Subject: Spraying quadcopter for roof cleaning

Hello,

We are a roof-cleaning firm with a small repair workshop, and we also equip other crews. Sending people onto wet roofs is the worst part of the trade. We want a quadcopter that sprays a roof with liquid pumped up a hose from the ground. We would put together 60 a year, mostly with hand tools.

Our pump stays on the ground and its unloader opens at 18 bar. The hose is 20 m long, 13 mm outside and 10 mm inside, and weighs 3 kg when full. At a roof 15 m up we need 18 L/min at 10 bar at the nozzle. In a hover the pilot must be able to aim from 10° above level to 60° below it. With the jet level, it must start ahead of the rotors. One battery should last 15 minutes of spraying, and be changed without tools.

With its battery but without the hose, the aircraft may weigh 11 kg at most, so that one person can lift it. Stowed in the van it has a space 1.3 m long, 0.9 m wide and 0.5 m high.

It works in drizzle and in its own spray, with dilute cleaning liquid in the water, so the electronics must be sealed to IP65. Compasses go wrong beside steel roofs, and it must hold its heading there. It should survive a hard landing at three times its own weight.

One stop command must cut every drive, even if the flight computer has hung, and the liquid must then shut off by itself within 3 seconds. If the aiming drive loses power, the nozzle must not sag. For some sites we will want guards round the propellers, so please leave fixings for them.

Regards

The designer's answer:

**What the jet and the hose do to the aircraft**

1. **Loads.** 18 L/min is 0.3 kg/s, and 10 bar gives a jet of 45 m/s, so the recoil is 0.3 × 45 = 13 N. The mass budget is 8.4 kg, but the pieces add up to about 9.5 kg, so I calculate with 9.5. With 3 kg of hose the rotors carry 12.5 × 9.81 = 123 N. A level jet is held by leaning 6° (13/123), or up to 8° over a low roof, where hardly any hose hangs (13 / (9.5 × 9.81)). A landing at three times the weight puts 9.5 × 9.81 × 3 / 2 = 140 N on each leg.

2. **Hose on the left leg.** The coupling is easy to reach there, and the hose's pull goes through a clamped bracket into a strut. The price is an offset: 29 N × 150 mm = 4.4 N m, so the left rotors lift 34 N each instead of 31.

**Lifting for 15 minutes, yet fitting the van**

3. **600 mm propellers, motors 650 mm apart.** Hover takes about 35 A. The 12 Ah pack, landed at 15% charge, lasts 12 × 0.85 / 35 = 0.29 h, or 17 minutes. With 450 mm propellers the power rises by about 600/450, and the time falls to 13 minutes.

4. **Folding blades, fixed arms.** Rigid blades turned fore and aft would reach 625 mm behind the centre. With the nozzle 775 mm ahead that makes 1,400 mm, too long for the van. Folding arms would put hinges where stiffness matters most. Blades folded inward leave about 1,170 × 790 × 440 mm.

5. **Direct-drive motors.** From the blade's sections I estimate 30 N at 0.83 N m, so the loaded rotors need 0.94 N m against 1.1 rated. The peak of 1.7 N m gives 61 N. At 160 rpm/V (0.06 N m/A) that is 28 A, against 40 A controllers. Air passes through the open motors. Their windings are varnished, and the bearings have rubber seals.

6. **Arms of 25 × 2 mm carbon tube.** Strength is easy: 60 N × 287 mm / 770 mm³ = 22 MPa. Even five times that beside the key screw's hole is well under the several hundred such tube bears. Vibration settles the size. I estimate the first bending mode at 80 Hz, between hover speed (51 to 62 Hz) and blade passing (from 102 Hz). A 1 mm wall has 56% of the stiffness and drops to about 60 Hz, inside the hover band. Full lift, at 5,000 rpm or 83 Hz, does meet the 80 Hz mode. The shaking there has still to be measured, and the flight controller must skip that speed if it is too strong.

**Aiming the jet**

7. **A tilting lance.** A fixed nozzle would need the whole aircraft to pitch by 60°. The pivot lies 90 mm ahead of the centre and the nozzle's tip 685 mm from it. With aircraft and lance level, the jet starts 150 mm ahead of the propeller discs. 

8. **Servo, gears and slipping ring.** The 5.5 N m servo drives through 17:34 teeth, giving 11 N m. The filled lance needs 2.16 N m at most. A tolerance ring slips at 10 N m, or 15 N at the nozzle, so a harder knock slips it instead of loading the servo's teeth further. A 6 mm pin in a slot ends the travel at 20° up and 65° down. Leaning into the recoil takes as much as 8° of the upper part, so a stop at 15° would miss the 10° above level by 3°. The servo's 180° turn the lance by 90° at most, and this takes 85.

9. **Balance spring.** A worm drive would hold the lance without power but never raise it. A torsion spring gives 2.2 N m with the lance level and 3.2 at its lowest, so from below level the lance stays or rises with the jet off. The recoil acts 18 mm under the lance's axis and turns it down with 0.23 N m, and above level the spring weakens. Near level with the jet on, and above level, the servo's friction must therefore help to hold the lance.

**Liquid at 18 bar**

10. **Pressure.** The nozzle takes 10 bar, the height 1.5, the hose about 3.3, and tubes and fittings about 1.8: 16.6 in all. Valve, tubes and fittings are rated at 25 bar, since a blocked nozzle brings the pump's full pressure up to the lance. The motorised valve closes in 2 s on its own capacitor.

**Landing, and staying dry**

11. **Splayed legs on round skids.** The skids stand 410 mm apart. The 20 × 1 mm carbon struts lean 18°, so 140 N × 82 mm / 270 mm³ = 43 MPa where they enter their brackets. A plate under the battery ties the brackets' feet together.

12. **Aluminium frame plates, nylon covers.** Two 2 mm plates clamp the four arm sockets. Carbon plate would be lighter, but it does not take clinch nuts. Metal sleeves carry the M4 screws' preload through the nylon covers. Foam 3 mm thick is squeezed to 2 mm at the seams.

13. **Heading and stop.** Two satellite antennas 260 mm apart give the heading without a compass. The radio's stop relay and a tail button lie in series on the battery's remote switch, so either cuts every drive without the flight controller.

**Making 60 a year**

- Shell, hatch, tray, pods, brackets, battery box, lance boot and head: printed in PA12 powder. They are hollow and different from one another, and 60 sets do not justify moulds.
- Plates, cheeks and pod covers: laser-cut 6061. Arm sockets and propeller hubs: milled.
- Motor bases, bells, shafts and spacers: turned, with bearing seats in one cut.
- Blades: injection moulded in glass-filled nylon, because 480 a year must match in shape and weight.
- Gaskets and bungs: cut from sheet.
- Bought: carbon tubes cut and drilled, stators, magnets, speed controllers, fuses, avionics, battery, servo, valve, fittings and nozzle.

**Cables and tubes**

- Battery leads rise through a sealed chimney to the power board. Their M5 and M4 lugs cannot be swapped.
- Power and signal leads run inside the arms to a controller in each pod. A short there could set the leads alight, so the power board has a 30 A fuse for each arm; full lift takes 24 A.
- Servo and valve leads pass through M8 plugs at the legs.
- A 10 mm tube runs from the valve in a loop to the nozzle, so that the lance can swing.

**Assembly**

1. Fit sockets, power board, radio, receiver and regulators to the lower plate.
2. Add tray, leg brackets and battery box; connect the battery leads.
3. Bond in the arms, clamp on the pods with their motors, feed the leads through, and close the covers.
4. Fit the upper plate with the flight controller, then the leg tie.
5. Hang the tilt drive and lance, then the legs and tubes; test for leaks.
6. Fit shell, hatch, propellers and battery.

For service, the battery leaves through a rear door on two thumb screws, four screws open the hatch, and three open a pod.

**Check against the brief**

- 11 kg: met by calculation, about 9.5 kg.
- Van space: met, about 1,170 × 790 × 440 mm.
- 18 L/min at 10 bar, 15 m up: 16.6 bar of 18 on paper; to be tested.
- 15 minutes: 17 calculated; to be tested.
- Aim: met. The lance swings from 20° up to 65° down, and leaning into the recoil leaves at least 12° above level (20 − 8).
- Level jet ahead of the rotors: met, by about 120 mm with the aircraft leaning 8° into the recoil.
- Battery change without tools: met, with two thumb screws and a socket that mates as the pack slides in.
- IP65 for the electronics: to be tested. The valve's housing is open to spray, so the valve itself must be bought to IP65.
- Cleaning liquid: not shown. Please tell us which one you use; chlorine bleach would attack the acetal nozzle, block and flush cap and the nylon tubes, which would then need another material.
- Heading beside steel: to be tested.
- Hard landing: to be tested. The struts see 43 MPa on flat skids, and 91 if one end of a skid takes the leg's load (140 N × 176 mm / 270 mm³); the nylon pieces need a drop test too.
- Stop: independent of the flight controller; the valve's 2 s meets the 3 s limit.
- Nozzle not sagging: missed. At level the spring's 2.2 N m barely beats 2.16 with the jet off; with the jet on and the lance 20° up it is about 0.4 N m short, which only the servo's friction is there to hold. The balance spring must be stronger: enough for weight and recoil at the upper stop, and to raise an unpowered lance to level against that friction, which has to be measured first.
- Guards: met, two M8 sockets on each pod.
- Mostly hand tools: met. Most pieces are screwed, clamped or glued; clinch nuts, bearings, bells and pins need a bench press.

Weak spots: the lance reaches below the skids, and must be within about 12° of level before touchdown. Near level the spring has little left to overcome the servo's friction, so an unpowered lance may stop short of that. Landing on it could tip the aircraft with its rotors turning, so the flight controller must still be programmed to raise a powered lance to level at the start of each landing; an unpowered one needs the stronger spring. A short in an arm blows its fuse but also stops its rotor, and the aircraft falls. That is unsolved: so close above a roof a parachute has hardly room to open, so the aircraft needs eight rotors, to fly on with one stopped, unless everyone is kept clear of the ground below. Please tell us whether you can do that. At full lift the blades' nylon necks bend hard, and need a spin test. A broken blade flies off, so the necks must first be thickened. By how much has still to be worked out, from the bending at full lift and what wet nylon bears over many hours.

The model below has neither the stronger spring nor the thicker necks yet, and I hold back the release until it has both and the danger from a stopped rotor is settled.

design.py (build123d, millimetres) builds the pieces and their assembly, and ends with product, the parts list, where each made piece names the folder of its shop programs. Part 1 of 4:

FILE: design.py
"""Hose-fed roof cleaning quadcopter. The lance points to +y; heights are measured from the plane of the arms."""

from functools import cache
from math import acos, atan2, cos, degrees, radians, sin, tan

from build123d import *


# ---- Layout
HOVER = 900  # plane of the arms above the floor, in flight
MOTOR_XY, ARM_ANGLE = 325, 41
ROTORS = ("front right", "front left", "rear left", "rear right")
SPIN = (1, -1, 1, -1)  # 1 turns anticlockwise, seen from above
ROTOR_POSE = (125, 143, 13, 129)
LANCE_DOWN, LANCE_LOWEST, LANCE_HIGHEST = 60, 65, 20

# ---- Threads: clearance hole, tap drill, pitch
CLEAR = {3: 3.4, 4: 4.5}
CORE = {3: 2.5, 4: 3.3, 10: 8.5}
PITCH = {3: 0.5, 4: 0.7, 5: 0.8, 8: 1.25, 10: 1.5}
PILOT = 2.3  # for 2.9 mm tapping screws in nylon
INSERT_L = 6
G14_D, G14_CORE, G14_PITCH = 13.16, 11.8, 1.337  # ISO 228 G1/4
SMA_D, SMA_PITCH = 6.35, 0.706  # 1/4-36 UNS
LEAD_IN = 0.5
NYLON_FIT, CLAMP_SLIT = 0.3, 2  # play of a sintered seat, and the slit that closes it
LIMITER_D, LIMITER_HEAD, LIMITER_T = 6.5, 9, 1  # headed sleeves that keep the M4 screws' preload off the nylon

# ---- Arms; stations run along the arm from the motor's axis
ARM_D = 25
ARM_WALL, TUBE_WALL = 2, 1  # an arm's first bending mode, about 80 Hz, lies between hover (51 to 62 Hz) and blade passing (102 up)
ARM_ROOT, ARM_END, ARM_SCREW, ARM_KEY = -332, -24, -297, -52
SOCKET_MOUTH, SOCKET_L, SOCKET_W, SOCKET_H = -287, 66, 40, 32
SPIGOT_D, SPIGOT_L, SOCKET_BORE, SOCKET_WAY = 30, 38, 25.15, 20  # the bore's play is the glue line
SOCKET_FLAT, SOCKET_FLAT_D = 14.4, 10
SOCKET_NOTCH, SOCKET_WAIST = 8, 12
SOCKET_OUTER, SOCKET_INNER, SOCKET_SIDE = -330, -348, 15
M4_THREAD, M4_DRILLED = 8, 10.5

# ---- Frame
PLATE_T = 2
DECK_Z = SOCKET_H / 2
PLATE_INSET = 6.5
CLINCH_HOLE, STANDOFF_HOLE, SPACER_D = 5.4, 4.2, 7.1
WAIST_SPACER, END_SPACER, LEG_SCREW = (42, 20), (19, 86), (57, 20)
LEAD_SLOT_Y, LEAD_SLOT = 78, (24, 12)
BOARD, BOARD_T, BOARD_POST, BOARD_RISE = (66, 100), 2.4, (28, 14), 8
BOARD_Z = -DECK_Z - PLATE_T + BOARD_RISE
TERMINAL_AT, ARM_PLUG, AUX_PLUG, SENSE_PLUG = (7.2, 43), (23, 42), (6, -41), (24, 27.5)  # the middles of their pins
XT60_PINS, TERMINAL_PINS = (7.2, 2.7), (4.435, 1.85)  # pitch and hole of the XT60 plugs and the screw terminals
TERMINAL_W, TERMINAL_H, LUG_T, LUG_BARREL = 10, 6.3, 1, 6.5
FUSES, FUSE, FUSE_CAP, FUSE_PINS = [(x, 0) for x in (-13.5, -4.5, 4.5, 13.5)], (7, 32, 7), 5, (28, 2)  # one for each arm
DAMPER_AT, DAMPER_D, DAMPER_H = (31, 31), 8, 10
CONTROLLER, CONTROLLER_SCREW = (44, 60, 16), 20
CONTROLLER_Z = DECK_Z - DAMPER_H
RADIO, RADIO_Y, RADIO_SCREW = (56, 40, 14), 136, 20
REGULATOR, REGULATOR_AT, REGULATOR_SCREW = (18, 30, 10), (53, -44), 9

# ---- Shell; a facet is (heading, reach from the centre, height, lean from upright)
WALL = 2
RIM_Z, PAD_Z, LEDGE_Z, CROWN_Z = -10, 22, 8, 34
NOSE, CORNER, TIP, SHOULDER, WAIST = 180, 146.5, 104, -2, 72
RIM = [(90, NOSE), (ARM_ANGLE, CORNER), (0, TIP), (ARM_ANGLE - 90, SHOULDER), (0, WAIST)]
LOBE_WALLS = [(*line, RIM_Z, lean) for line, lean in zip(RIM, (8, 5, 8, 6))] + [(-90, -30, 0, 0)]
LOBE_BEVELS = [(90, 177, 8, 50), (ARM_ANGLE, 144.5, 14, 42), (ARM_ANGLE - 90, -5.5, 23, 45)]
WING = [(45, 0, 35.5, 85)]
SPINE = [(90, 0, CROWN_Z, 90), (90, 60, CROWN_Z, 84), (13, 46.5, CROWN_Z, 66)]
PAD = [(90, 0, PAD_Z, -90), (ARM_ANGLE + 180, -120.5, PAD_Z, -45), (191, -76, PAD_Z, -45)]
STEP = [(45, 0, 39, 85), (0, 52, 28, 15), (43, 81, 28, 15), (-90, -36, 0, 0)]  # the raised shoulder beside each corner of the hatch
RIDGE = [(11, 55, 30, 73), (169, -22, 30, 73), (180, 0, 0, 0)]  # runs from the shoulder past the puck to the nose
PUCK_Y, PUCK_Z, PUCK_D, PUCK_TOP_D, PUCK_H, PUCK_SCREW = 130, 16, 54, 49, 40, 17
PUCK_FLOOR = 3
HATCH_Z, HATCH_T, HATCH_TOP, HATCH_FOOT = 35, 2.5, 48, 58
HATCH_SCREW, HATCH_WAIST = (35, 44), 37
HATCH_EDGE = [(29, 45), (32, 49), (38, 49), (42, 44), (50, 44), (62, 38)]
HATCH_LEADS, HATCH_LEAD_Z = (-3, -15), 24
HATCH_GROOVE_Z, HATCH_GROOVE_D = 31.5, 1.6
LEDGE_SCREW, LEDGE_PAD, LEDGE_PAD_Z = (63, 6), [(59, -2), (67.5, -7), (67.5, 19), (59, 14)], 9
BUTTON_AT = (16, -1)
HATCH_OPENING, HATCH_RIB = (40, 31), (37, 28, 6)
GASKET_T, GASKET_FREE, GASKET_W = 2, 3, 4
SEAL_BORE, SEAL_D, SEAL_SEAT, SEAL_T, SEAL_STATION = 29.5, 35.5, 34, 6, -318.3
BUNG_T, BUNG_TIGHT, BUNG_STATION = 5, 0.6, -351
# side, height and diameter of the leads in their bungs
POWER_LANE, SIGNAL_LANE, BATTERY_LANE, STOP_LANE, PHASE_LANE = (5, -3.5, 3), (5, 3, 2), (6.5, 0, 5), (0, 0, 2.5), (4, 0, 2.2)
GROMMET_HOLE, GROMMET_D, GROMMET_LIP, LEAD_D = 8, 11, 1.5, 4
VENT_AT, VENT_D = (0, -68), 12
TRAY_Z, TRAY_TAPER = -23, 4.5
FRAME_GRIP = 9.5  # from the lower plate down to the limiters' heads of legs and bay
FRAME_SEAT = -DECK_Z - PLATE_T - FRAME_GRIP

# ---- Motor pod; it takes plug-in propeller guards, which are off
POD_D, POD_WALL, POD_TOP, POD_BOTTOM, POD_DECK = 64, 3, 15, -19, 4
POD_NECK, POD_NECK_D, POD_COLLAR_D, POD_KEY_Z = -60, 33, 35, -18.7
POD_KEY_L = 8  # the key screw ends in the arm's wall, clear of the leads
POD_CLAMP, POD_LUG_Z, POD_LUG_W, POD_SLIT_END = -46, 20, 15, -35
GUARD_ANGLE, GUARD_FROM, GUARD_Z, GUARD_MOUTH = 47.5, -8, -3, 57
GUARD_THREAD, GUARD_INSERT_L = 8, 12
PLUG_D, PLUG_H, PLUG_THREAD, PLUG_FLUTES, PLUG_FLUTE_D = 22, 17, 11, 8, 5
COVER_D, COVER_T, COVER_SCREW_R, COVER_SCREW_ANGLES = 59.4, 2, 24, (0, 115, -115)
COVER_BORE, COVER_STOP_D = 51, 6  # inside of the gasket's land, and the collars that set its squeeze
DECK_FALL, CUP_D, CUP_DEPTH = 1.5, 14, 6.5  # the deck sheds water, and is closed under the shaft
PHASE_SLOT_Y, PHASE_SLOT = 24, (14, 7)
ESC_D, ESC_H, ESC_SCREW, ESC_SOCKET = 38, 10, 14, (5, -13)
ANTENNA_L = 116

# ---- Motor; heights from the top of the pod
MOTOR_D, MOTOR_PCD, MOTOR_SHAFT = 69, 30, 8
BEARING_D, BEARING_W, BEARING_RING = 16, 5, 10.6  # 688
BEARING_SEAT = BEARING_D - 0.01  # N7; in the motor a retaining compound for 150 C holds the ring when the base is hot
BASE_FOOT_D, BASE_SPIGOT_D, BASE_SPIGOT, BASE_TOP, BASE_LIP_D = 38.4, 20, -1.5, 16, 14
UPPER_BEARING = BASE_TOP - 1 - BEARING_W
STATOR_BORE, STATOR_D, STATOR_Z, STATOR_H, STATOR_SLOTS = 36, 60, 4.5, 10, 24
TOOTH_W, COIL_W = 3, 5
FLUX_BORE, FLUX_D, FLUX_Z, FLUX_H, FLUX_EDGE = 65, 68.5, 3, 13, 0.3  # air passes under the ring, between the coils and through the bell
BELL_Z = FLUX_Z + FLUX_H
BELL_UNDER, BELL_RIM, BELL_BAR, BELL_TOP = 17.2, 18.5, 20, 22
BELL_BORE, BELL_PAD_D, BELL_WINDOW_D, BELL_BAR_W, BELL_CORNER = 60, 36, 57, 15, 2.5
SHAFT_HEAD_D, SHAFT_HEAD_H, SHAFT_PRESS, SHAFT_WASHER_T = 10.4, 2, 0.02, 2
SHAFT_END = BASE_SPIGOT + 0.3  # short of the bearing, so that the screw clamps rings, spacers and bell
RING_D = 10.4  # bears on a bearing's inner ring only

# ---- Propeller
PROP_R, HINGE_R, HUB_W, HUB_T, HUB_BLOCK, HUB_SCREW = 300, 23.5, 16, 5, 24, 8
BLADE_T, EYE_D, EYE_H, STRAP_T = 4.4, 17, 10, 2.5  # the eye bears 1600 N at 5300 rpm, with 17 MPa across its ring
SHIM_T, WAVE_GAP, BUSH_D, LINER_D = 0.5, 0.7, 6, 8
HUB_GAP = EYE_H + 2 * SHIM_T + WAVE_GAP
HUB_H, HUB_SEAT, HUB_SINK_D = HUB_T + HUB_GAP, 15.5, 6
HUB_PILOT = (SHAFT_HEAD_D + 0.05, SHAFT_HEAD_H + 0.5)
BLADE_SEAT = -SHIM_T - EYE_H / 2
BLADE_Z = BELL_TOP + HUB_T - BLADE_SEAT
BLADE_NECK, BLADE_FOLD = 8, 110
# radius, width before and behind the pitch axis, thickness, angle
BLADE_ROWS = [(50, 10, 13, 4.4, 9), (72, 14, 21, 4.4, 17), (96, 17, 26, 4.3, 17), (120, 18, 27, 4.2, 15), (150, 17.5, 27, 3.9, 12),
              (180, 16, 25, 3.6, 10), (210, 14, 22, 3.2, 9), (240, 12, 19, 2.8, 8), (270, 9.5, 14.5, 2.3, 7), (290, 7, 10, 1.9, 6), (PROP_R, 4, 6, 1.6, 6)]

# ---- Legs; stations run up the strut from the skid's axis
SKID_X, SKID_Z, SKID_L, LEG_D, LEG_SPLAY = 205, -368, 324, 20, 18
STRUT_FOOT, STRUT_TOP, TEE_BOLT, STRUT_BOLT = 12, 320, 28, 295
SLEEVE_D, SLEEVE_MOUTH, TEE_D, TEE_H, TEE_L = 32, 266, 26, 40, 46
TEE_GRIP, SKID_GRIP = 24.6, 25.6
TIE_SCREW, TIE_W = (88, 7), 26
CAP_D, CAP_L, CAP_END, CAP_BORE = 28, 32, 5, 19.5
FLANGE_T, BRACKET_W, BRACKET_BACK, BRACKET_FOOT = 8, 38, 68, -110
BRACKET_EAR = (25, -75)
JACK_AT, JACK_WALL = (112, 0, -42), 3.5
RING_H, RING_OD, RING_EARS, HOSE_STATION = 14, 30, 11, 121
HOSE_AT = (-150, -32, -249)
BRACE_END, BRACE_EYE = (72, 26, -166), 13

# ---- Battery
BATTERY, BATTERY_Y, BATTERY_Z = (120, 175, 72), -132, -106
BAY_W, BAY_REAR, BAY_NOSE, BAY_TOP = 126, -126, 124, -31
BAY_FLOOR = BATTERY_Z - WALL
BATTERY_MIDDLE = BATTERY_Z + BATTERY[2] / 2
RAIL_W, SIDE_RAIL, ROOF_RAIL, ROOF_PLAY = 4, 22, 48, 0.4
KEY_X, KEY_W, KEY_H = 30, 4, 3  # the rib that lets the battery in one way only
MOUTH_RIM, MOUTH_FLARE, MOUTH_L = 5, 3, 6
MOUTH = (BAY_W + 2 * MOUTH_RIM, BAY_TOP - BAY_FLOOR + 2 * MOUTH_RIM)
BULKHEAD_Y, BULKHEAD_WALL, BULKHEAD_T, BULKHEAD_SCREW = BATTERY_Y + BATTERY[1], 5, 7.5, 24  # thicker round the socket
BLADES_W, BLADES_H, BLADES_IN, SOCKET_FLOAT = 30, 14, 8, 1  # the nose of the battery's socket, and its room to follow the pack
CHIMNEY_HALF, CHIMNEY_REAR, CHIMNEY_FRONT, CHIMNEY_WEB = 30, BULKHEAD_Y + BULKHEAD_T, 95, 4  # the sealed way from the socket up to the tray
DRIVER_HOLE = 10
DOOR_DEPTH, DOOR_FACET, DOOR_SCREW, NOSE_FLOOR = 24, 17, (74, -70), 5
DOOR_HOLE_D, DOOR_HOLE_Z = 16, 17
DOOR_PAD, DOOR_PAD_X, DOOR_PAD_FITTED, DOOR_VENT_D = (12, 60, 6), 38, 4, 20  # the two pads press the pack home with about 120 N

# ---- Tilt drive; sizes about the pivot
PIVOT = (0, 90, -202)
HOUSING_R, HOUSING_HALF, HOUSING_ROUND = 55, 100, 42
HOUSING_LEAD = (52, 5)  # across, and degrees above the rear
CHEEK_X, CHEEK_T, CHEEK_R, CHEEK_W = 29, 4, 48, 48
CHEEK_TOP = BAY_FLOOR - PIVOT[2]
CHEEK_SCREW, HOUSING_SCREW, PYLON_H = (14, 78), (14, 61), 28
CHEEK_FACE, CHEEK_SINK = CHEEK_X + CHEEK_T, 9
MODULE, WHEEL_TEETH, PINION_TEETH, BACKLASH, GEAR_W, GEAR_X = 1, 34, 17, 0.08, 10, 36
GEAR_CENTRES = MODULE * (WHEEL_TEETH + PINION_TEETH) / 2
CLUTCH_D, WHEEL_BORE, CLUTCH_TIGHT, CLUTCH_COLLAR_D, CLUTCH_COLLAR_L, PIN_D = 15, 17, 0.08, 19, 7, 3
PIN_TIGHT, PIN_FREE = PIN_D - 0.02, PIN_D + 0.02  # in the hubs, in the shaft
CLUTCH_PIN = GEAR_W + CLUTCH_COLLAR_L / 2
PINION_JOURNAL = 5.5  # runs in a bearing of the servo cheek
TILT_SHAFT_D, TILT_SHAFT_FROM, TILT_SHAFT_TO = 8, -50, 54
TILT_BORE = TILT_SHAFT_D + 0.03
SERVO_X, SERVO_TAB, SERVO_TURN, SPLINE_D = GEAR_X + GEAR_W + 1, 9, 175, 5.9  # standard 40 x 20 case, 25-tooth spline
SPLINE_TEETH, SPLINE_ROOT, SPLINE_GAP, SPLINE_L, SPLINE_LEAD = 25, 5.4, 0.1, 4, 0.3  # the gap is a groove's width at its root
SPLINE_PLAY = 0.04  # the pinion slides onto the spline, and its screw clamps the socket's floor to the spline's end
SERVO_HOLES = [(x, y) for x in (-14, 34) for y in (-5, 5)]
VALVE_Z, VALVE_W, VALVE_L, VALVE_SCREWS, VALVE_SINK = 30, 26, 40, [(-14, 20), (14, 20)], 6.8
VALVE_X = -CHEEK_FACE - VALVE_W / 2
STOP_D, STOP_R, STOP_L, STOP_PLAY = 6, 18, 28, 0.2  # the pin that ends the tilt in a slot of the valve cheek
# The balance spring gives 2.2 N m with the lance level and 3.2 at its lowest, and so lifts it when the servo is off
SPRING_WIRE, SPRING_D, SPRING_PITCH, SPRING_TURNS, SPRING_WOUND = 3.2, 24, 3.3, 14, 205
SPRING_X, SPRING_LEGS, SPRING_OVERHANG = 40.5, (25, 14), 4  # the legs' lengths to their pins, and beyond them
SPRING_ANGLE = 360 * SPRING_TURNS + LANCE_DOWN
POST_D, POST_L, LEVER_PIN_D, LEVER_PIN_L = 6, 16, 4, 12
DRIVE_PIN_L, ARBOR_PIN_L = 16, 26  # the arbor's pin stands out, and keeps the spring on
SPRING_POST = ((SPRING_D + SPRING_WIRE + POST_D) / 2, -SPRING_LEGS[0])
LEVER_PIN = ((SPRING_D + SPRING_WIRE + LEVER_PIN_D) / 2, SPRING_LEGS[1])
ARBOR_D, ARBOR_BORE, ARBOR_FROM, ARBOR_PIN, ARBOR_TO, LEVER_T = 18.5, 15, 34, 36.5, 94, 4
DOWEL_TIGHT = 0.02

# ---- Lance; stations run along it from the pivot
LANCE_D, LANCE_ROOT, LANCE_END, LANCE_BOLT, BOOT_KEY, HEAD_BOLT = 30, 24, 604, 61, 128, 580
LANCE_HUB_D, LANCE_HUB_FROM, LANCE_HUB_TO, LANCE_HUB_FLAT = 36, -10, 70, 16
# station, half width, half height, corner radius
BOOT_ROWS = [(-28, 26, 33, 12), (-12, 27, 42, 12), (12, 27, 45, 13), (40, 27, 42, 15), (66, 28, 39, 20), (96, 34, 37, 29), (124, 30, 31, 27), (150, 21, 21, 19)]
COLLAR_D, COLLAR_FROM, COLLAR_TO, COLLAR_SCREW = 44, 146, 165, 20.5
HEAD_FROM, HEAD_BOX, HEAD_FACE, HEAD_TO, HEAD_W, HEAD_H = 568, 608, 642, 654, 60, 34
HEAD_LID, HEAD_ARC, HEAD_GROOVE, HEAD_PAD = 2.5, (55, 6), 20.5, (616, 638, 8, 2.5)
BLOCK, BLOCK_BOTTOM, BLOCK_PORT, BLOCK_SCREW = (26, 32, 44), -30, -18, (11.5, -4)
BLOCK_X, BLOCK_TOP = HEAD_FACE + BLOCK[0] / 2, BLOCK_BOTTOM + BLOCK[2]
FLUSH_D, FLUSH_H, FLUSH_FLUTES, FLUSH_FLUTE_D, FLUSH_GRIP = 16, 17, 10, 3, 12
FLUSH_M, FLUSH_THREAD, FLUSH_TAPPED = 10, 23, 25.5
RELIEF_L = 3
TUBE_D, HOSE_D, HOSE_BORE = 10, 13, 10

X, Y, Z = Vector(1, 0, 0), Vector(0, 1, 0), Vector(0, 0, 1)
UP = (Align.CENTER, Align.CENTER, Align.MIN)
CUT = Mode.SUBTRACT


# ---------------------------------------------------------------- places
def way(angle):
    return Vector(cos(radians(angle)), sin(radians(angle)), 0)


def aim(at, direction):
    """A place whose z axis points in that direction."""
    return Plane(Vector(at), z_dir=Vector(direction)).location


def both(x, *rest):
    return [(x, *rest), (-x, *rest)]


def four(x, y, *rest):
    return [(sx * x, sy * y, *rest) for sx, sy in ((1, 1), (-1, 1), (-1, -1), (1, -1))]


def on_arm(station, side):
    """A point in plan on the front right arm; side is positive toward the nose."""
    p = Vector(MOTOR_XY, MOTOR_XY) + way(ARM_ANGLE) * station + way(ARM_ANGLE + 90) * side
    return p.X, p.Y


def on_strut(station):
    return Vector(SKID_X, 0, SKID_Z) + STRUT_WAY * station


def all_round(quarter):
    """A whole outline from its front right quarter, given from the nose to the waist."""
    right = quarter + [(x, -y) for x, y in quarter[::-1]]
    return (right + [(-x, y) for x, y in right[::-1]])[::-1]


def rim(inset):
    """The outline of the shell's rim, moved inward."""
    corners = []
    for (a, p), (b, q) in zip(RIM, RIM[1:]):
        u, v, p, q = way(a), way(b), p - inset, q - inset
        corners.append(((p * v.Y - q * u.Y) / u.cross(v).Z, (q * u.X - p * v.X) / u.cross(v).Z))
    return all_round(corners)


def socket_holes(station):
    return [p for side in (SOCKET_SIDE, -SOCKET_SIDE) for p in four(*on_arm(station, side))]


STRUT_WAY = Vector(-sin(radians(LEG_SPLAY)), 0, cos(radians(LEG_SPLAY)))
STRUT_OUT = Y.cross(STRUT_WAY)
ARM_HEADINGS = (ARM_ANGLE, 180 - ARM_ANGLE, 180 + ARM_ANGLE, -ARM_ANGLE)
ARM_PLACES = [Location(at, (0, 0, a)) for at, a in zip(four(MOTOR_XY, MOTOR_XY, 0), ARM_HEADINGS)]
MOTOR_SCREWS = [way(45 + 90 * k) * MOTOR_PCD / 2 for k in range(4)]
COVER_SCREWS = [way(a) * COVER_SCREW_R for a in COVER_SCREW_ANGLES]
ESC_SCREWS = both(ESC_SCREW, 0)
PHASE_LANES = both(*PHASE_LANE) + [(0, *PHASE_LANE[1:])]
GUARD_WAYS = [way(GUARD_ANGLE), way(-GUARD_ANGLE)]
GUARD_MOUTHS = [Vector(GUARD_FROM, 0, GUARD_Z) + w * GUARD_MOUTH for w in GUARD_WAYS]
SPACERS = four(*WAIST_SPACER) + four(*END_SPACER)
LEG_SCREWS = four(*WAIST_SPACER) + four(*LEG_SCREW)
DRIVER_HOLES = [(x, y, BAY_FLOOR if y > 0 else BATTERY_Z - BUNG_T) for x, y in four(*END_SPACER)]
PUCK_SCREWS = [(x, y) for y in (PUCK_Y, -PUCK_Y) for x in (PUCK_SCREW, -PUCK_SCREW)]
RADIO_SCREWS = four(RADIO_SCREW, RADIO_Y)
REGULATOR_SCREWS = [(x, y + dy) for x, y in both(*REGULATOR_AT) for dy in (REGULATOR_SCREW, -REGULATOR_SCREW)]
PINION_AT = way(-LANCE_DOWN) * GEAR_CENTRES
SERVO_PLACE = Location(PINION_AT, (0, 0, SERVO_TURN))
SERVO_SCREWS = [tuple((SERVO_PLACE * Pos(*p)).position)[:2] for p in SERVO_HOLES]
TAIL_WAY = Vector(0, -cos(radians(LOBE_WALLS[0][3])), sin(radians(LOBE_WALLS[0][3])))
BUTTON_SPOT = Vector(BUTTON_AT[0], -NOSE + (BUTTON_AT[1] - RIM_Z) * tan(radians(LOBE_WALLS[0][3])), BUTTON_AT[1])


# ---------------------------------------------------------------- features
def boss(spots, direction, d, height, mode=Mode.ADD):
    """Round bosses that rise from the spots in that direction."""
    with Locations(*[aim(p, direction) for p in spots]):
        Cylinder(d / 2, height, align=UP, mode=mode)


def hole(spots, direction, d, depth, lead=0, point=0):
    """Holes from the spots in that direction, with a lead-in chamfer and a drill point of that angle."""
    boss(spots, direction, d, depth, CUT)
    if lead:
        with Locations(*[aim(p, direction) for p in spots]):
            Cone(d / 2 + lead, d / 2, lead, align=UP, mode=CUT)
    if point:
        with Locations(*[aim(Vector(p) + Vector(direction) * depth, direction) for p in spots]):
            Cone(d / 2, 0, d / 2 / tan(radians(point / 2)), align=UP, mode=CUT)


def tapped(spots, direction, d, thread, drilled):
    hole(spots, direction, CORE[d], drilled, point=140)
    hole(spots, direction, d, thread)


def insert_seat(spots, direction, d, length=INSERT_L):
    hole(spots, direction, d + 1, length + 1.5)


def block(xs, ys, zs, mode=Mode.ADD, r=0):
    """A block between these coordinates, with upright corners of radius r."""
    with BuildSketch(Plane.XY.offset(min(zs))) as plan:
        with Locations((sum(xs) / 2, sum(ys) / 2)):
            sizes = abs(xs[1] - xs[0]), abs(ys[1] - ys[0])
            RectangleRounded(*sizes, r) if r else Rectangle(*sizes)
    extrude(plan.sketch, abs(zs[1] - zs[0]), dir=Z, mode=mode)


def outline(points, plane=Plane.XY, r=0):
    with BuildSketch(plane) as sketch:
        Polygon(*points, align=None)
        if r:
            fillet(sketch.vertices(), r)
    return sketch.sketch


def prism(points, plane, height, mode=Mode.ADD, r=0):
    extrude(outline(points, plane, r), height, dir=plane.z_dir, mode=mode)


def spun(profile, place=Location(), mode=Mode.ADD):
    """A revolved profile of (radius, height) about the z axis of that place."""
    revolve(outline(profile, Plane(place * Plane.XZ.location)), Axis(place), mode=mode)


def sleeve(bore, d, length, edge=0.2):
    r, s = bore / 2, d / 2
    with BuildPart() as part:
        spun([(r + edge, 0), (s - edge, 0), (s, edge), (s, length - edge), (s - edge, length), (r + edge, length), (r, length - edge), (r, edge)] if edge else [(r, 0), (s, 0), (s, length), (r, length)])
    return part.part


def hexagon(across_flats, z0, z1, mode=Mode.ADD):
    with BuildSketch(Plane.XY.offset(z0)) as sketch:
        RegularPolygon(across_flats / 2, 6, major_radius=False)
    extrude(sketch.sketch, z1 - z0, mode=mode)


def flat_holes(spots, d):
    with Locations(*spots):
        Circle(d / 2, mode=CUT)


def faceted(facets, inset=0, mirrored=True):
    """The convex body under these facets and their mirror images about x = 0, standing on the rim."""
    body = Solid.make_box(400, 400, 100, Plane((-200, -200, RIM_Z - inset)))
    for heading, reach, z, lean in facets:
        for h in sorted({heading % 360, (180 - heading if mirrored else heading) % 360}):
            normal = way(h) * cos(radians(lean)) + Z * sin(radians(lean))
            body = body.split(Plane(way(h) * reach + Z * z - normal * inset, z_dir=normal), Keep.BOTTOM)
    return body


# ---------------------------------------------------------------- shell
def saddle(inset):
    """The hatch's roof and flanks, moved inward."""
    lean = degrees(atan2(HATCH_FOOT - HATCH_TOP, HATCH_Z - LEDGE_Z))
    return faceted([(90, 0, HATCH_Z, 90), (0, HATCH_TOP, HATCH_Z, lean), (90, 52 + inset, 0, 0), (-90, 52 + inset, 0, 0)], inset)


def lead_exits():
    """Places where the payload's leads leave the shell, under the hatch's flanks."""
    out = Vector(HATCH_Z - LEDGE_Z, 0, HATCH_FOOT - HATCH_TOP).normalized()
    x = HATCH_TOP + ((HATCH_Z - HATCH_LEAD_Z) * out.Z - HATCH_T) / out.X
    return [aim((side * x, y, HATCH_LEAD_Z), (side * out.X, 0, out.Z)) for side, y in [(1, HATCH_LEADS[0])] + [(-1, y) for y in HATCH_LEADS]]


def arch(d, depth, plane=Plane.XY):
    """Round above the arm's axis, square below it."""
    with BuildSketch(plane) as sketch:
        Circle(d / 2)
        Rectangle(d, depth, align=(Align.CENTER, Align.MAX))
    return sketch.sketch


def hatch_plan(grow=0):
    with BuildSketch(Plane.XY.offset(LEDGE_Z)) as plan:
        with BuildLine():
            right = HATCH_EDGE + [(x, -y) for x, y in HATCH_EDGE[::-1]]
            for s in (1, -1):
                Polyline(*[(s * x, s * y) for x, y in right])
                ThreePointArc(*[(s * x, s * y) for x, y in (right[-1], (0, -HATCH_WAIST), (-right[-1][0], right[-1][1]))])
        make_face()
        if grow:
            offset(amount=grow, kind=Kind.INTERSECTION)
    return Solid.extrude(plan.sketch.face(), Z * 40)


@cache
def shell_body(inset):
    """The skin of the shell, or with an inset the room under it."""
    with BuildPart() as lobe:
        add(faceted(LOBE_WALLS + LOBE_BEVELS + WING, inset))
        add(faceted(LOBE_WALLS + LOBE_BEVELS + SPINE, inset))
        add(faceted(SPINE[:2] + STEP, inset))
        if not inset:
            ridge = faceted(LOBE_WALLS + LOBE_BEVELS + RIDGE, mirrored=False)
            add([ridge, ridge.mirror(Plane.YZ)])
        # screw pads at the corners
        pad = faceted(PAD, -inset, mirrored=False)
        add([pad, pad.mirror(Plane.YZ)], mode=CUT)
        # well for the puck, with a ramp up to the spine
        floor, r = PUCK_Z - (PUCK_FLOOR if inset > 1 else inset), PUCK_D / 2 + 1.5 + inset
        spun([(0, floor), (r, floor), (r + 6, floor + 20), (0, floor + 20)], Pos(0, PUCK_Y), CUT)
        prism([(PUCK_Y - 30 - inset, 23 - inset), (PUCK_Y - 10, 23 - inset), (PUCK_Y - 10, 40), (PUCK_Y - 44 - inset, 40 - inset)], Plane.YZ.offset(-23 - inset), 46 + 2 * inset, CUT)
    with BuildPart() as body:
        add([lobe.part, Rot(0, 0, 180) * lobe.part])
        add(faceted([(0, WAIST, RIM_Z, 5), (90, 0, LEDGE_Z, 90), (0, WAIST - 1.5, LEDGE_Z - 2.5, 45), (90, 75, 0, 0), (-90, 75, 0, 0)], inset))
        add(saddle(HATCH_T + inset))
    return body.part


def make_shell():
    with BuildPart() as room:
        add(shell_body(WALL))
        add(Pos(0, 0, -WALL) * hatch_plan(WALL + 0.3) - saddle(HATCH_T + WALL), mode=CUT)
    with BuildPart() as part:
        add(shell_body(0))
        for place in ARM_PLACES:
            # eyebrow over each arm
            spun([(0, 0), (SEAL_SEAT / 2 + 3.5, 0), (SEAL_SEAT / 2 + 3.5, 8.5), (SEAL_SEAT / 2 + 2, 10), (0, 10)], place * aim((-322, 0, 0), X))
        block((-TIP - 20, TIP + 20), (-NOSE, NOSE), (RIM_Z - 20, RIM_Z), CUT)
        add(hatch_plan(0.3) - saddle(HATCH_T), mode=CUT)
        for s in (1, -1):
            prism([(s * x, y) for x, y in LEDGE_PAD][::s], Plane.XY.offset(LEDGE_Z - 1), LEDGE_PAD_Z - LEDGE_Z + 1)
        add(room.part, mode=CUT)
        # opening under the hatch, with a rebate for its gasket
        (w, l), land = HATCH_OPENING, HATCH_Z - HATCH_T
        block((-w - 6, w + 6), (-l - 6, l + 6), (land - GASKET_T - 1.5, land - 1))
        block((-w, w), (-l, l), (land - 6, HATCH_Z), CUT, r=3)
        block((-w - GASKET_W - 0.3, w + GASKET_W + 0.3), (-l - GASKET_W - 0.3, l + GASKET_W + 0.3), (land - GASKET_T, HATCH_Z), CUT, r=7)
        with Locations(*lead_exits()):
            Cylinder(GROMMET_HOLE / 2, 3 * WALL, mode=CUT)
        for place in ARM_PLACES:
            # slots that drop over the arm seals
            extrude(arch(SEAL_SEAT, 20, Plane(place * Plane.YZ.offset(-324).location)), 20, mode=CUT)
        corner_screws = [(x, y, DECK_Z + PLATE_T) for x, y in socket_holes(SOCKET_OUTER)]
        boss(corner_screws, Z, LIMITER_D + 4, PAD_Z - DECK_Z - PLATE_T - 1)
        hole(corner_screws, Z, LIMITER_D, 10)
        boss(four(*HATCH_SCREW, HATCH_Z - HATCH_T - 1), -Z, 8, 8)
        insert_seat(four(*HATCH_SCREW, HATCH_Z - HATCH_T), -Z, 3)
        hole(both(*LEDGE_SCREW, LEDGE_PAD_Z), -Z, CLEAR[3], 5)
        hole([(x, y, PUCK_Z) for x, y in PUCK_SCREWS], -Z, CLEAR[3], 5)
        hole([(0, y, PUCK_Z) for y in (PUCK_Y, -PUCK_Y)], -Z, 11, 5, LEAD_IN)
        hole([BUTTON_SPOT], -TAIL_WAY, 8.3, 5)
    return part.part


def make_hatch():
    with BuildPart() as part:
        add(saddle(0))
        chamfer([e for e in part.edges().filter_by(Axis.Y).group_by(Axis.Z)[-1]], 1.5)
        add(saddle(HATCH_T), mode=CUT)
        add(Pos(0, 0, 0.3) * hatch_plan(), mode=Mode.INTERSECT)
        hole(four(*HATCH_SCREW, HATCH_Z), -Z, CLEAR[3], 5)
        # a groove along each flank
        x = HATCH_TOP + (HATCH_FOOT - HATCH_TOP) * (HATCH_Z - HATCH_GROOVE_Z) / (HATCH_Z - LEDGE_Z)
        hole(both(x, -HATCH_SCREW[1], HATCH_GROOVE_Z), Y, HATCH_GROOVE_D, 2 * HATCH_SCREW[1])
        # notches, so that it lifts off the leads
        room = GROMMET_D / 2 + 0.7
        for side, last in ((1, HATCH_LEADS[0]), (-1, HATCH_LEADS[1])):
            prism([(last - room, 0), (HATCH_LEADS[0] + room, 0), (HATCH_LEADS[0] + room, HATCH_LEAD_Z + room), (last - room, HATCH_LEAD_Z + room)], Plane.YZ.offset(side * HATCH_OPENING[0]), side * 25, CUT, r=2)
        # ribs that keep it flat on its gasket
        half, y, depth = HATCH_RIB
        for s in (1, -1):
            block((-half, half), (s * y - 1, s * y + 1), (HATCH_Z - HATCH_T - depth, HATCH_Z - 1))
    return part.part


def make_hatch_gasket():
    w, l = HATCH_OPENING
    with BuildPart() as part:
        with BuildSketch():
            RectangleRounded(2 * (w + GASKET_W), 2 * (l + GASKET_W), 3 + GASKET_W)
            RectangleRounded(2 * w, 2 * l, 3, mode=CUT)
        extrude(amount=GASKET_FREE)
    return part.part


def make_arm_seal():
    with BuildPart() as part:
        extrude(arch(SEAL_D, SEAL_D / 2), SEAL_T, dir=Z)
        hole([(0, 0, 0)], Z, SEAL_BORE, SEAL_T)
    return part.part


def bung(length, width, leads):
    """A rubber stopper for an opening of that size; the knife cuts that let the leads in are left out."""
    with BuildPart() as part:
        with BuildSketch():
            SlotOverall(length + BUNG_TIGHT, width + BUNG_TIGHT) if length > width else Circle((width + BUNG_TIGHT) / 2)
            for x, y, d in leads:
                flat_holes([(x, y)], d)
        extrude(amount=BUNG_T)
    return part.part


def make_front_arm_bung():
    return bung(SOCKET_WAY, SOCKET_WAY, both(*POWER_LANE) + [SIGNAL_LANE])


def make_rear_arm_bung():
    return bung(SOCKET_WAY, SOCKET_WAY, both(*POWER_LANE) + both(*SIGNAL_LANE))


def make_battery_lead_bung():
    return bung(*LEAD_SLOT, both(*BATTERY_LANE) + [STOP_LANE])


def make_phase_lead_bung():
    return bung(*PHASE_SLOT, PHASE_LANES)


def make_floor_bung():
    return bung(DRIVER_HOLE, DRIVER_HOLE, [])


def make_tray():
    top, floor, plate = RIM_Z - GASKET_T, TRAY_Z + WALL, -DECK_Z - PLATE_T
    with BuildPart() as part:
        loft([outline(rim(0.3 + TRAY_TAPER), Plane.XY.offset(TRAY_Z)), outline(rim(0.3), Plane.XY.offset(top))], ruled=True)
        loft([outline(rim(TRAY_TAPER + 1.5), Plane.XY.offset(floor)), outline(rim(GASKET_W + 0.3), Plane.XY.offset(top))], ruled=True, mode=CUT)
        for place in ARM_PLACES:
            # notches for the arm seals
            with Locations(place * Pos(SEAL_STATION + SEAL_T / 2, 0, -SEAL_SEAT / 2)):
                Box(2 * SEAL_T, SEAL_SEAT, SEAL_SEAT, align=UP, mode=CUT)
        hole([(*VENT_AT, TRAY_Z)], Z, 4, WALL)
        fixings = [(x, y, TRAY_Z) for x, y in SPACERS + four(*LEG_SCREW)]
        boss(fixings, Z, 12, plate - TRAY_Z)
        hole(fixings, Z, LIMITER_D + NYLON_FIT, 6, LEAD_IN)
        # posts for the ledge screws
        boss(both(*LEDGE_SCREW, floor), Z, 8, LEDGE_Z - WALL - floor)
        insert_seat(both(*LEDGE_SCREW, LEDGE_Z - WALL), -Z, 3)
        # collar that keeps the battery leads off the plate's edge
        for grow, z, mode in ((3.4, floor, Mode.ADD), (0, TRAY_Z, CUT)):
            with BuildSketch(Plane.XY.offset(z)) as collar:
                with Locations((0, LEAD_SLOT_Y)):
                    SlotOverall(LEAD_SLOT[0] + grow, LEAD_SLOT[1] + grow)
            extrude(collar.sketch, 1 - DECK_Z - z, mode=mode)
    return part.part


@cache
def gasket_strips():
    """The strips of the shell's gasket, between the arms."""
    with BuildSketch() as strips:
        Polygon(*rim(0.3), align=None)
        Polygon(*rim(GASKET_W + 0.3), align=None, mode=CUT)
        with Locations(*[place * Pos(-314, 0) for place in ARM_PLACES]):
            Rectangle(16, SEAL_D, mode=CUT)
    return strips.faces()


def make_end_gasket():
    with BuildPart() as part:
        extrude(gasket_strips().sort_by(Axis.Y)[-1], GASKET_FREE, dir=Z)
    return part.part


def make_side_gasket():
    with BuildPart() as part:
        extrude(gasket_strips().sort_by(Axis.X)[-1], GASKET_FREE, dir=Z)
    return part.part


# ---------------------------------------------------------------- frame
def make_lower_plate():
    with BuildPart() as part:
        with BuildSketch():
            add(outline(rim(PLATE_INSET), r=3))
            with Locations(*both(LEDGE_SCREW[0] + 4, LEDGE_SCREW[1])):
                SlotOverall(18, 10, mode=CUT)
            with Locations((0, LEAD_SLOT_Y)):
                SlotOverall(LEAD_SLOT[0] + 4, LEAD_SLOT[1] + 4, mode=CUT)
            # lightening windows
            RectangleRounded(38, 76, 8, mode=CUT)
            with Locations((0, -68), (0, 104), (0, -104)):
                SlotOverall(40, 16, mode=CUT)
            flat_holes([(0, RADIO_Y), (0, -RADIO_Y)], 24)
            flat_holes(four(48, 76), 20)
            flat_holes(socket_holes(SOCKET_OUTER) + socket_holes(SOCKET_INNER), CLEAR[4])
            flat_holes(SPACERS, SPACER_D)
            flat_holes(RADIO_SCREWS + REGULATOR_SCREWS, CLEAR[3])
            flat_holes(four(*LEG_SCREW), CLINCH_HOLE)
            flat_holes(four(*BOARD_POST), STANDOFF_HOLE)
        extrude(amount=PLATE_T)
    return part.part


def make_upper_plate():
    edge = WAIST_SPACER[0] + 5
    with BuildPart() as part:
        with BuildSketch():
            add(outline(all_round([(26, 94), on_arm(-357, 22), on_arm(-322, 22), on_arm(-322, -21), (edge, 58)]), r=3))
            RectangleRounded(CONTROLLER[0] + 6, CONTROLLER[1] + 24, 6, mode=CUT)
            with Locations((0, 66), (0, -66)):
                SlotOverall(64, 22, mode=CUT)
            flat_holes(socket_holes(SOCKET_OUTER) + socket_holes(SOCKET_INNER) + SPACERS, CLEAR[4])
            flat_holes(four(*DAMPER_AT), CLEAR[3])
        extrude(amount=PLATE_T)
    return part.part


def make_controller_deck():
    with BuildPart() as part:
        with BuildSketch():
            RectangleRounded(2 * DAMPER_AT[0] + 10, 2 * DAMPER_AT[1] + 10, 5)
            flat_holes([(0, 0)], 26)
            flat_holes(four(*DAMPER_AT) + [(0, CONTROLLER_SCREW), (0, -CONTROLLER_SCREW)], CLEAR[3])
        extrude(amount=PLATE_T)
    return part.part


def make_power_board():
    with BuildPart() as part:
        with BuildSketch():
            Rectangle(*BOARD)
            flat_holes(four(*BOARD_POST), 3.2)
            for spots, (pitch, d), columns, rows in ((four(*ARM_PLUG), XT60_PINS, 2, 1), (both(*TERMINAL_AT), TERMINAL_PINS, 3, 3), (FUSES, FUSE_PINS, 1, 2)):
                with Locations(*spots), GridLocations(pitch, pitch, columns, rows):
                    Circle(d / 2, mode=CUT)
        extrude(amount=BOARD_T)
    return part.part


SOCKET_NOTCH_X = (SOCKET_OUTER + SOCKET_INNER) / 2 - SOCKET_MOUTH


def make_arm_socket():
    screw = ARM_SCREW - SOCKET_MOUTH
    with BuildPart() as part:
        block((-SOCKET_L, -SPIGOT_L), (-SOCKET_W / 2, SOCKET_W / 2), (-DECK_Z, DECK_Z))
        boss([(0, 0, 0)], -X, SPIGOT_D, SPIGOT_L)
        chamfer(part.edges().sort_by(Axis.X)[-1], LEAD_IN)
        hole([(0, 0, 0)], -X, SOCKET_WAY, SOCKET_L)
        hole([(0, 0, 0)], -X, SOCKET_BORE, SOCKET_MOUTH - ARM_ROOT, LEAD_IN)
        # lightening notches between the screws
        with BuildSketch() as notches:
            with Locations((SOCKET_NOTCH_X, SOCKET_W / 2), (SOCKET_NOTCH_X, -SOCKET_W / 2)):
                SlotOverall(SOCKET_W - 2 * SOCKET_WAIST, SOCKET_NOTCH, rotation=90)
        extrude(notches.sketch, DECK_Z, both=True, mode=CUT)
        for s in (1, -1):
            tapped([(x - SOCKET_MOUTH, y, s * DECK_Z) for x in (SOCKET_OUTER, SOCKET_INNER) for y in (SOCKET_SIDE, -SOCKET_SIDE)], Z * -s, 4, M4_THREAD, M4_DRILLED)
        # key screw: it clocks the bonded tube, and ends in its wall
        hole([(screw, 0, SOCKET_FLAT)], Z, SOCKET_FLAT_D, 2)
        hole([(screw, 0, SOCKET_FLAT)], -Z, 4, SOCKET_FLAT)
    return part.part


def tube(d, wall, start, end, holes):
    """A length of carbon tube along x; holes: (station, direction, diameter, through both walls)."""
    with BuildPart() as part:
        with BuildSketch(Plane.YZ.offset(start)):
            Circle(d / 2)
            Circle(d / 2 - wall, mode=CUT)
        extrude(amount=end - start)
        for station, direction, size, through in holes:
            hole([X * station - direction * d / 2], direction, size, d if through else d / 2)
    return part.part


def make_arm():
    return tube(ARM_D, ARM_WALL, ARM_ROOT, ARM_END, [(ARM_SCREW, -Z, 4.1, False), (ARM_KEY, Z, 3, False)])


def make_strut():
    return tube(LEG_D, TUBE_WALL, STRUT_FOOT, STRUT_TOP, [(TEE_BOLT, -Z, 4.1, True), (STRUT_BOLT, Y, 4.1, True)])


def make_skid():
    return tube(LEG_D, TUBE_WALL, -SKID_L / 2, SKID_L / 2, [(0, -Z, 3.1, True)])


def make_lance():
    return tube(LANCE_D, TUBE_WALL, LANCE_ROOT, LANCE_END, [(LANCE_BOLT, Y, 4.1, True), (BOOT_KEY, -Z, 3, False), (HEAD_BOLT, Y, 4.1, True)])


# ---------------------------------------------------------------- motor pod
def make_motor_pod():
    r, inner, rebate = POD_D / 2, POD_D / 2 - POD_WALL, COVER_D / 2 + NYLON_FIT
    cover, under, seat = POD_BOTTOM + COVER_T, POD_TOP - POD_DECK, ARM_END + GASKET_T
    land = cover + GASKET_T
    with BuildPart() as part:
        spun([(0, POD_BOTTOM), (r, POD_BOTTOM), (r, POD_TOP - DECK_FALL), (BASE_FOOT_D / 2 + 1, POD_TOP), (0, POD_TOP)])
        fillet(part.edges().filter_by(GeomType.CIRCLE).sort_by(Axis.Z)[0], 1.2)
        boss([(POD_NECK, 0, 0)], X, POD_NECK_D, -POD_NECK - 20)
        spun([(0, 0), (POD_COLLAR_D / 2 - 1, 0), (POD_COLLAR_D / 2, 1), (POD_COLLAR_D / 2, 14), (0, 20)], aim((POD_NECK, 0, 0), X))
        # the clamp's lug, and a rib above and below the mouth
        block((POD_CLAMP - 4.5, POD_CLAMP + 4.5), (-POD_LUG_W / 2, POD_LUG_W / 2), (10, POD_LUG_Z + 4.5), r=2)
        block((POD_NECK + 1, POD_NECK + 7), (-POD_LUG_W / 2, POD_LUG_W / 2), (10, POD_LUG_Z + 2), r=2)
        block((POD_NECK + 1, ARM_KEY - 4), (-POD_LUG_W / 2, POD_LUG_W / 2), (-10, -POD_LUG_Z - 1), r=1)
        for mouth, w in zip(GUARD_MOUTHS, GUARD_WAYS):
            spun([(0, 0), (8.5, 0), (8.5, 8), (10, 16), (13, 24), (0, 30)], aim(mouth, -w))
        boss([(ARM_KEY, 0, POD_KEY_Z)], Z, 8, 5)
        # tie-down eye
        boss([(r + 5, 0, GUARD_Z - 2)], Z, 11, 5)
        hole([(r + 5.5, 0, GUARD_Z - 2)], Z, 5, 5)
        # room for the motor above, for the speed controller within
        hole([(0, 0, POD_TOP)], Z, MOTOR_D + 3, 10)
        spun([(0, POD_BOTTOM), (rebate, POD_BOTTOM), (rebate, land), (COVER_BORE / 2, land), (COVER_BORE / 2, land + 1.5), (inner, land + 5), (inner, under), (0, under)], mode=CUT)
        boss([(-r + 2, 0, 0)], X, ARM_D + 4, seat + 1.5 + r - 2)
        boss([p + Z * land for p in COVER_SCREWS], Z, 8, 10)
        boss([p + Z * cover for p in COVER_SCREWS], Z, COVER_STOP_D, GASKET_T)
        hole([p + Z * cover for p in COVER_SCREWS], Z, PILOT, 10)
        # clamp for the arm
        hole([(POD_NECK, 0, 0)], X, ARM_D + NYLON_FIT, seat - POD_NECK, LEAD_IN)
        hole([(seat, 0, 0)], X, SOCKET_WAY, 3)
        block((POD_NECK, POD_SLIT_END), (-CLAMP_SLIT / 2, CLAMP_SLIT / 2), (0, 30), CUT)
        hole([(POD_CLAMP, -10, POD_LUG_Z)], Y, CLEAR[3], 20)
        hole([(ARM_KEY, 0, POD_KEY_Z)], Z, PILOT, 8)
        # seat for the motor
        boss([(0, 0, POD_TOP)], -Z, CUP_D + 3, CUP_DEPTH + 1.5)
        hole([(0, 0, POD_TOP)], -Z, BASE_SPIGOT_D + NYLON_FIT, NYLON_FIT - BASE_SPIGOT, 0.3)
        hole([(0, 0, POD_TOP)], -Z, CUP_D, CUP_DEPTH)
        hole([p + Z * POD_TOP for p in MOTOR_SCREWS], -Z, LIMITER_D, POD_DECK)
        with BuildSketch(Plane.XY.offset(under)) as slot:
            with Locations((0, PHASE_SLOT_Y)):
                SlotOverall(*PHASE_SLOT)
        extrude(slot.sketch, POD_DECK, mode=CUT)
        for mouth, w in zip(GUARD_MOUTHS, GUARD_WAYS):
            insert_seat([mouth], -w, GUARD_THREAD, GUARD_INSERT_L)
    return part.part


def pod_cover(antenna):
    with BuildPart() as part:
        with BuildSketch():
            Circle(COVER_D / 2)
            flat_holes(COVER_SCREWS, 3.2)
            flat_holes(ESC_SCREWS, CLEAR[3])
            if antenna:
                flat_holes([(0, 0)], 6.6)
        extrude(amount=COVER_T)
    return part.part


def make_front_pod_cover():
    return pod_cover(False)


def make_rear_pod_cover():
    return pod_cover(True)


def make_cover_gasket():
    with BuildPart() as part:
        with BuildSketch():
            Circle(COVER_D / 2)
            Circle(COVER_BORE / 2, mode=CUT)
            flat_holes(COVER_SCREWS, COVER_STOP_D + 0.4)
        extrude(amount=GASKET_FREE)
    return part.part


def make_arm_end_seal():
    return sleeve(ARM_D - 2 * GASKET_W, ARM_D, GASKET_FREE, 0)

def stud(d, length):
    """The profile of a threaded stud below z = 0, with its lead-in and its relief."""
    relief = d / 2 - 0.8 * PITCH[d]
    return [(0, -length), (d / 2 - 1, -length), (d / 2, 1 - length), (d / 2, -RELIEF_L), (relief, -RELIEF_L), (relief, 0)]


PLUG_PROFILE = [*stud(GUARD_THREAD, PLUG_THREAD), (PLUG_D / 2 - 1, 0), (PLUG_D / 2, 1), (PLUG_D / 2, PLUG_H - 1), (PLUG_D / 2 - 1, PLUG_H), (0, PLUG_H)]
PLUG_FLUTE_R = PLUG_D / 2 + 1


def make_guard_plug():
    """Closes a socket for the propeller guards while these are off."""
    with BuildPart() as part:
        spun(PLUG_PROFILE)
        hole([way(360 * k / PLUG_FLUTES) * PLUG_FLUTE_R for k in range(PLUG_FLUTES)], Z, PLUG_FLUTE_D, PLUG_H)
    return part.part


# ---------------------------------------------------------------- motor
BASE_OUTSIDE = [(BASE_SPIGOT_D / 2 - 0.3, BASE_SPIGOT), (BASE_SPIGOT_D / 2, BASE_SPIGOT + 0.3), (BASE_SPIGOT_D / 2, 0), (BASE_FOOT_D / 2, 0), (BASE_FOOT_D / 2, STATOR_Z),
                (STATOR_BORE / 2, STATOR_Z), (STATOR_BORE / 2, BASE_TOP - LEAD_IN), (STATOR_BORE / 2 - LEAD_IN, BASE_TOP)]
BASE_INSIDE = [(BASE_LIP_D / 2, BASE_TOP), (BASE_LIP_D / 2, UPPER_BEARING + BEARING_W), (BEARING_SEAT / 2, UPPER_BEARING + BEARING_W), (BEARING_SEAT / 2, BASE_SPIGOT + 0.3), (BEARING_SEAT / 2 + 0.3, BASE_SPIGOT)]


def make_motor_base():
    with BuildPart() as part:
        spun(BASE_OUTSIDE + BASE_INSIDE)
        tapped(MOTOR_SCREWS, Z, 4, M4_THREAD, M4_DRILLED)
    return part.part


BEARING_SPACER = (BASE_LIP_D, BEARING_D - 0.1, UPPER_BEARING - BASE_SPIGOT - BEARING_W)
THRUST_RING = (MOTOR_SHAFT + 0.1, RING_D, BELL_UNDER - UPPER_BEARING - BEARING_W)
FLUX_RING = (FLUX_BORE, FLUX_D, FLUX_H)
INNER_SPACER = (MOTOR_SHAFT + 0.1, RING_D, BEARING_SPACER[2])
SHAFT_WASHER = (4.1, RING_D, SHAFT_WASHER_T)
BLADE_BUSH = (4.1, BUSH_D, HUB_GAP)
BLADE_LINER = (BUSH_D + 0.1, LINER_D, EYE_H)
TILT_SPACER = (TILT_SHAFT_D + 0.1, RING_D, CHEEK_X - 1 - LANCE_HUB_FLAT)
SERVO_POST = (3.2, 6, SERVO_X + SERVO_TAB - CHEEK_FACE)


def make_bearing_spacer():
    return sleeve(*BEARING_SPACER, 0)


def make_inner_spacer():
    return sleeve(*INNER_SPACER)


def make_thrust_ring():
    return sleeve(*THRUST_RING)


def make_shaft_washer():
    return sleeve(*SHAFT_WASHER, 0)


def make_flux_ring():
    return sleeve(*FLUX_RING, FLUX_EDGE)


SHAFT_PROFILE = [(MOTOR_SHAFT / 2 - 0.3, SHAFT_END), (MOTOR_SHAFT / 2, SHAFT_END + 0.3), (MOTOR_SHAFT / 2, BELL_TOP), (SHAFT_HEAD_D / 2, BELL_TOP),
                 (SHAFT_HEAD_D / 2, BELL_TOP + SHAFT_HEAD_H - 0.3), (SHAFT_HEAD_D / 2 - 0.3, BELL_TOP + SHAFT_HEAD_H)]


def make_motor_shaft():
    with BuildPart() as part:
        spun([(0, SHAFT_END), *SHAFT_PROFILE, (0, BELL_TOP + SHAFT_HEAD_H)])
        tapped([(0, 0, SHAFT_END)], Z, 4, M4_THREAD + 1, M4_DRILLED + 1)
    return part.part


BELL_SPIGOT_R = (FLUX_BORE + 0.09) / 2
BELL_ABOVE = [(BELL_PAD_D / 2, BELL_TOP), (BELL_PAD_D / 2, BELL_BAR), (28, BELL_BAR), (30, BELL_RIM), (MOTOR_D / 2 - 1, BELL_RIM), (MOTOR_D / 2, BELL_RIM - 1)]
BELL_BELOW = [(MOTOR_D / 2, BELL_Z), (BELL_SPIGOT_R, BELL_Z), (BELL_SPIGOT_R, BELL_Z - 1.7), (BELL_SPIGOT_R - 0.3, BELL_Z - 2), (BELL_BORE / 2 + 0.6, BELL_Z - 2), (BELL_BORE / 2 + 0.6, BELL_UNDER)]


def bell_windows():
    with BuildSketch() as windows:
        Circle(BELL_WINDOW_D / 2)
        Rectangle(MOTOR_D, BELL_BAR_W, mode=CUT)
        fillet(windows.vertices(), BELL_CORNER)
    return windows.sketch


def make_motor_bell():
    with BuildPart() as part:
        spun([(0, BELL_TOP), *BELL_ABOVE, *BELL_BELOW, (0, BELL_UNDER)])
        extrude(bell_windows(), BELL_TOP, dir=Z, mode=CUT)
        hole([(0, 0, BELL_TOP)], -Z, MOTOR_SHAFT - SHAFT_PRESS, 10, 0.2)
        hole(both(HUB_SCREW, 0, BELL_TOP), -Z, 3, 10)
    return part.part


def make_stator():
    with BuildPart() as part:
        with BuildSketch():
            Circle(STATOR_D / 2)
            Circle(STATOR_D / 2 - 1.6, mode=CUT)
            with PolarLocations(STATOR_D / 2 - 1, STATOR_SLOTS, 180 / STATOR_SLOTS):
                Rectangle(4, 1.6, mode=CUT)
            with PolarLocations((STATOR_D + STATOR_BORE) / 4, STATOR_SLOTS):
                Rectangle((STATOR_D - STATOR_BORE) / 2 - 2, TOOTH_W)
            Circle(STATOR_BORE / 2 + 1.7)
            Circle(STATOR_BORE / 2 + 0.03, mode=CUT)
        extrude(amount=STATOR_H)
    return part.part


def make_winding():
    with BuildPart() as coil:
        with BuildSketch(Plane.YZ.offset(STATOR_BORE / 2 + 1.9)):
            with Locations((0, STATOR_H / 2)):
                SlotOverall(STATOR_H + 4, COIL_W, rotation=90)
                Rectangle(TOOTH_W, STATOR_H, mode=CUT)
        extrude(amount=8.2)
    with BuildPart() as part:
        with PolarLocations(0, STATOR_SLOTS):
            add(coil.part)
        # the wires that join the coils
        spun([(21, -1.8), (22.5, -1.8), (22.5, -0.6), (21, -0.6)])
    return part.part


def make_magnet_ring():
    return sleeve(STATOR_D + 0.8, FLUX_BORE - 0.06, STATOR_H, 0)


# ---------------------------------------------------------------- propeller
def hub_plan():
    with BuildSketch() as plan:
        SlotCenterToCenter(2 * HINGE_R, HUB_W)
    return plan.sketch


def make_propeller_hub():
    with BuildPart() as part:
        extrude(hub_plan(), HUB_T)
        block((-HUB_BLOCK / 2, HUB_BLOCK / 2), (-HUB_W / 2, HUB_W / 2), (HUB_T, HUB_H))
        hole([(0, 0, 0)], Z, *HUB_PILOT, 0.3)
        hole(both(HUB_SCREW, 0, 0), Z, CLEAR[3], HUB_H)
        hole(both(HUB_SCREW, 0, HUB_SEAT), Z, HUB_SINK_D, HUB_H)
        hole(both(HINGE_R, 0, 0), Z, 4, HUB_T)
    return part.part


def make_hub_strap():
    with BuildPart() as part:
        with BuildSketch():
            add(hub_plan())
            flat_holes(both(HINGE_R, 0), 4.2)
            flat_holes(both(HUB_SCREW, 0), HUB_SINK_D)
            flat_holes([(0, 0)], 3)
        extrude(amount=STRAP_T)
    return part.part


BLADE_ROOT_ROW = (HINGE_R + 13, BLADE_NECK, BLADE_NECK, BLADE_T, 0)
BLADE_EDGE = 0.8


def blade_chord(row, hand):
    """The leading and the trailing point of a section, in the middle of the edges' lands."""
    r, lead, trail, thick, angle = row
    sink = (thick - BLADE_EDGE) / 2 * (row is not BLADE_ROOT_ROW)
    return [Vector(r - HINGE_R, hand * y, y * tan(radians(angle)) - sink) for y in (lead, -trail)]


def blade_section(row, hand):
    """A flat-bottomed aerofoil; at the root it fills out to the neck."""
    nose, tail = blade_chord(row, hand)
    root = row is BLADE_ROOT_ROW
    land = Z * (BLADE_T if root else BLADE_EDGE) / 2
    rise = 0 if root else row[3] - BLADE_EDGE
    back = [nose + (tail - nose) * u + land + Z * rise * h for u, h in ((0, 0), (0.08, 0.55), (0.3, 1), (0.65, 0.7), (1, 0))]
    return Wire([Edge.make_spline(back, parameters=[0, 0.14, 0.36, 0.68, 1]), Edge.make_line(tail + land, tail - land), Edge.make_line(tail - land, nose - land), Edge.make_line(nose - land, nose + land)])


def blade(hand):
    """Its hinge is the z axis; hand 1 turns anticlockwise, seen from above."""
    with BuildPart() as part:
        eye = [(0, EYE_H / 2), (EYE_D / 2 - 0.1, EYE_H / 2), (EYE_D / 2, 0)]
        spun(eye + [(r, -z) for r, z in eye[1::-1]])
        # the neck thickens toward the eye
        neck = [(0, EYE_H / 2 - 1), (BLADE_ROOT_ROW[0] - HINGE_R, BLADE_T / 2)]
        prism(neck + [(x, -z) for x, z in neck[::-1]], Plane.XZ.offset(-BLADE_NECK), 2 * BLADE_NECK)
        add(Solid.make_loft([blade_section(row, hand) for row in [BLADE_ROOT_ROW, *BLADE_ROWS]]))
        hole([(0, 0, -EYE_H / 2)], Z, LINER_D, EYE_H)
    return part.part


def make_blade_liner():
    """Knurled, and moulded into the blade's eye."""
    return sleeve(*BLADE_LINER, 0)


def make_anticlockwise_blade():
    return blade(1)


def make_clockwise_blade():
    return blade(-1)
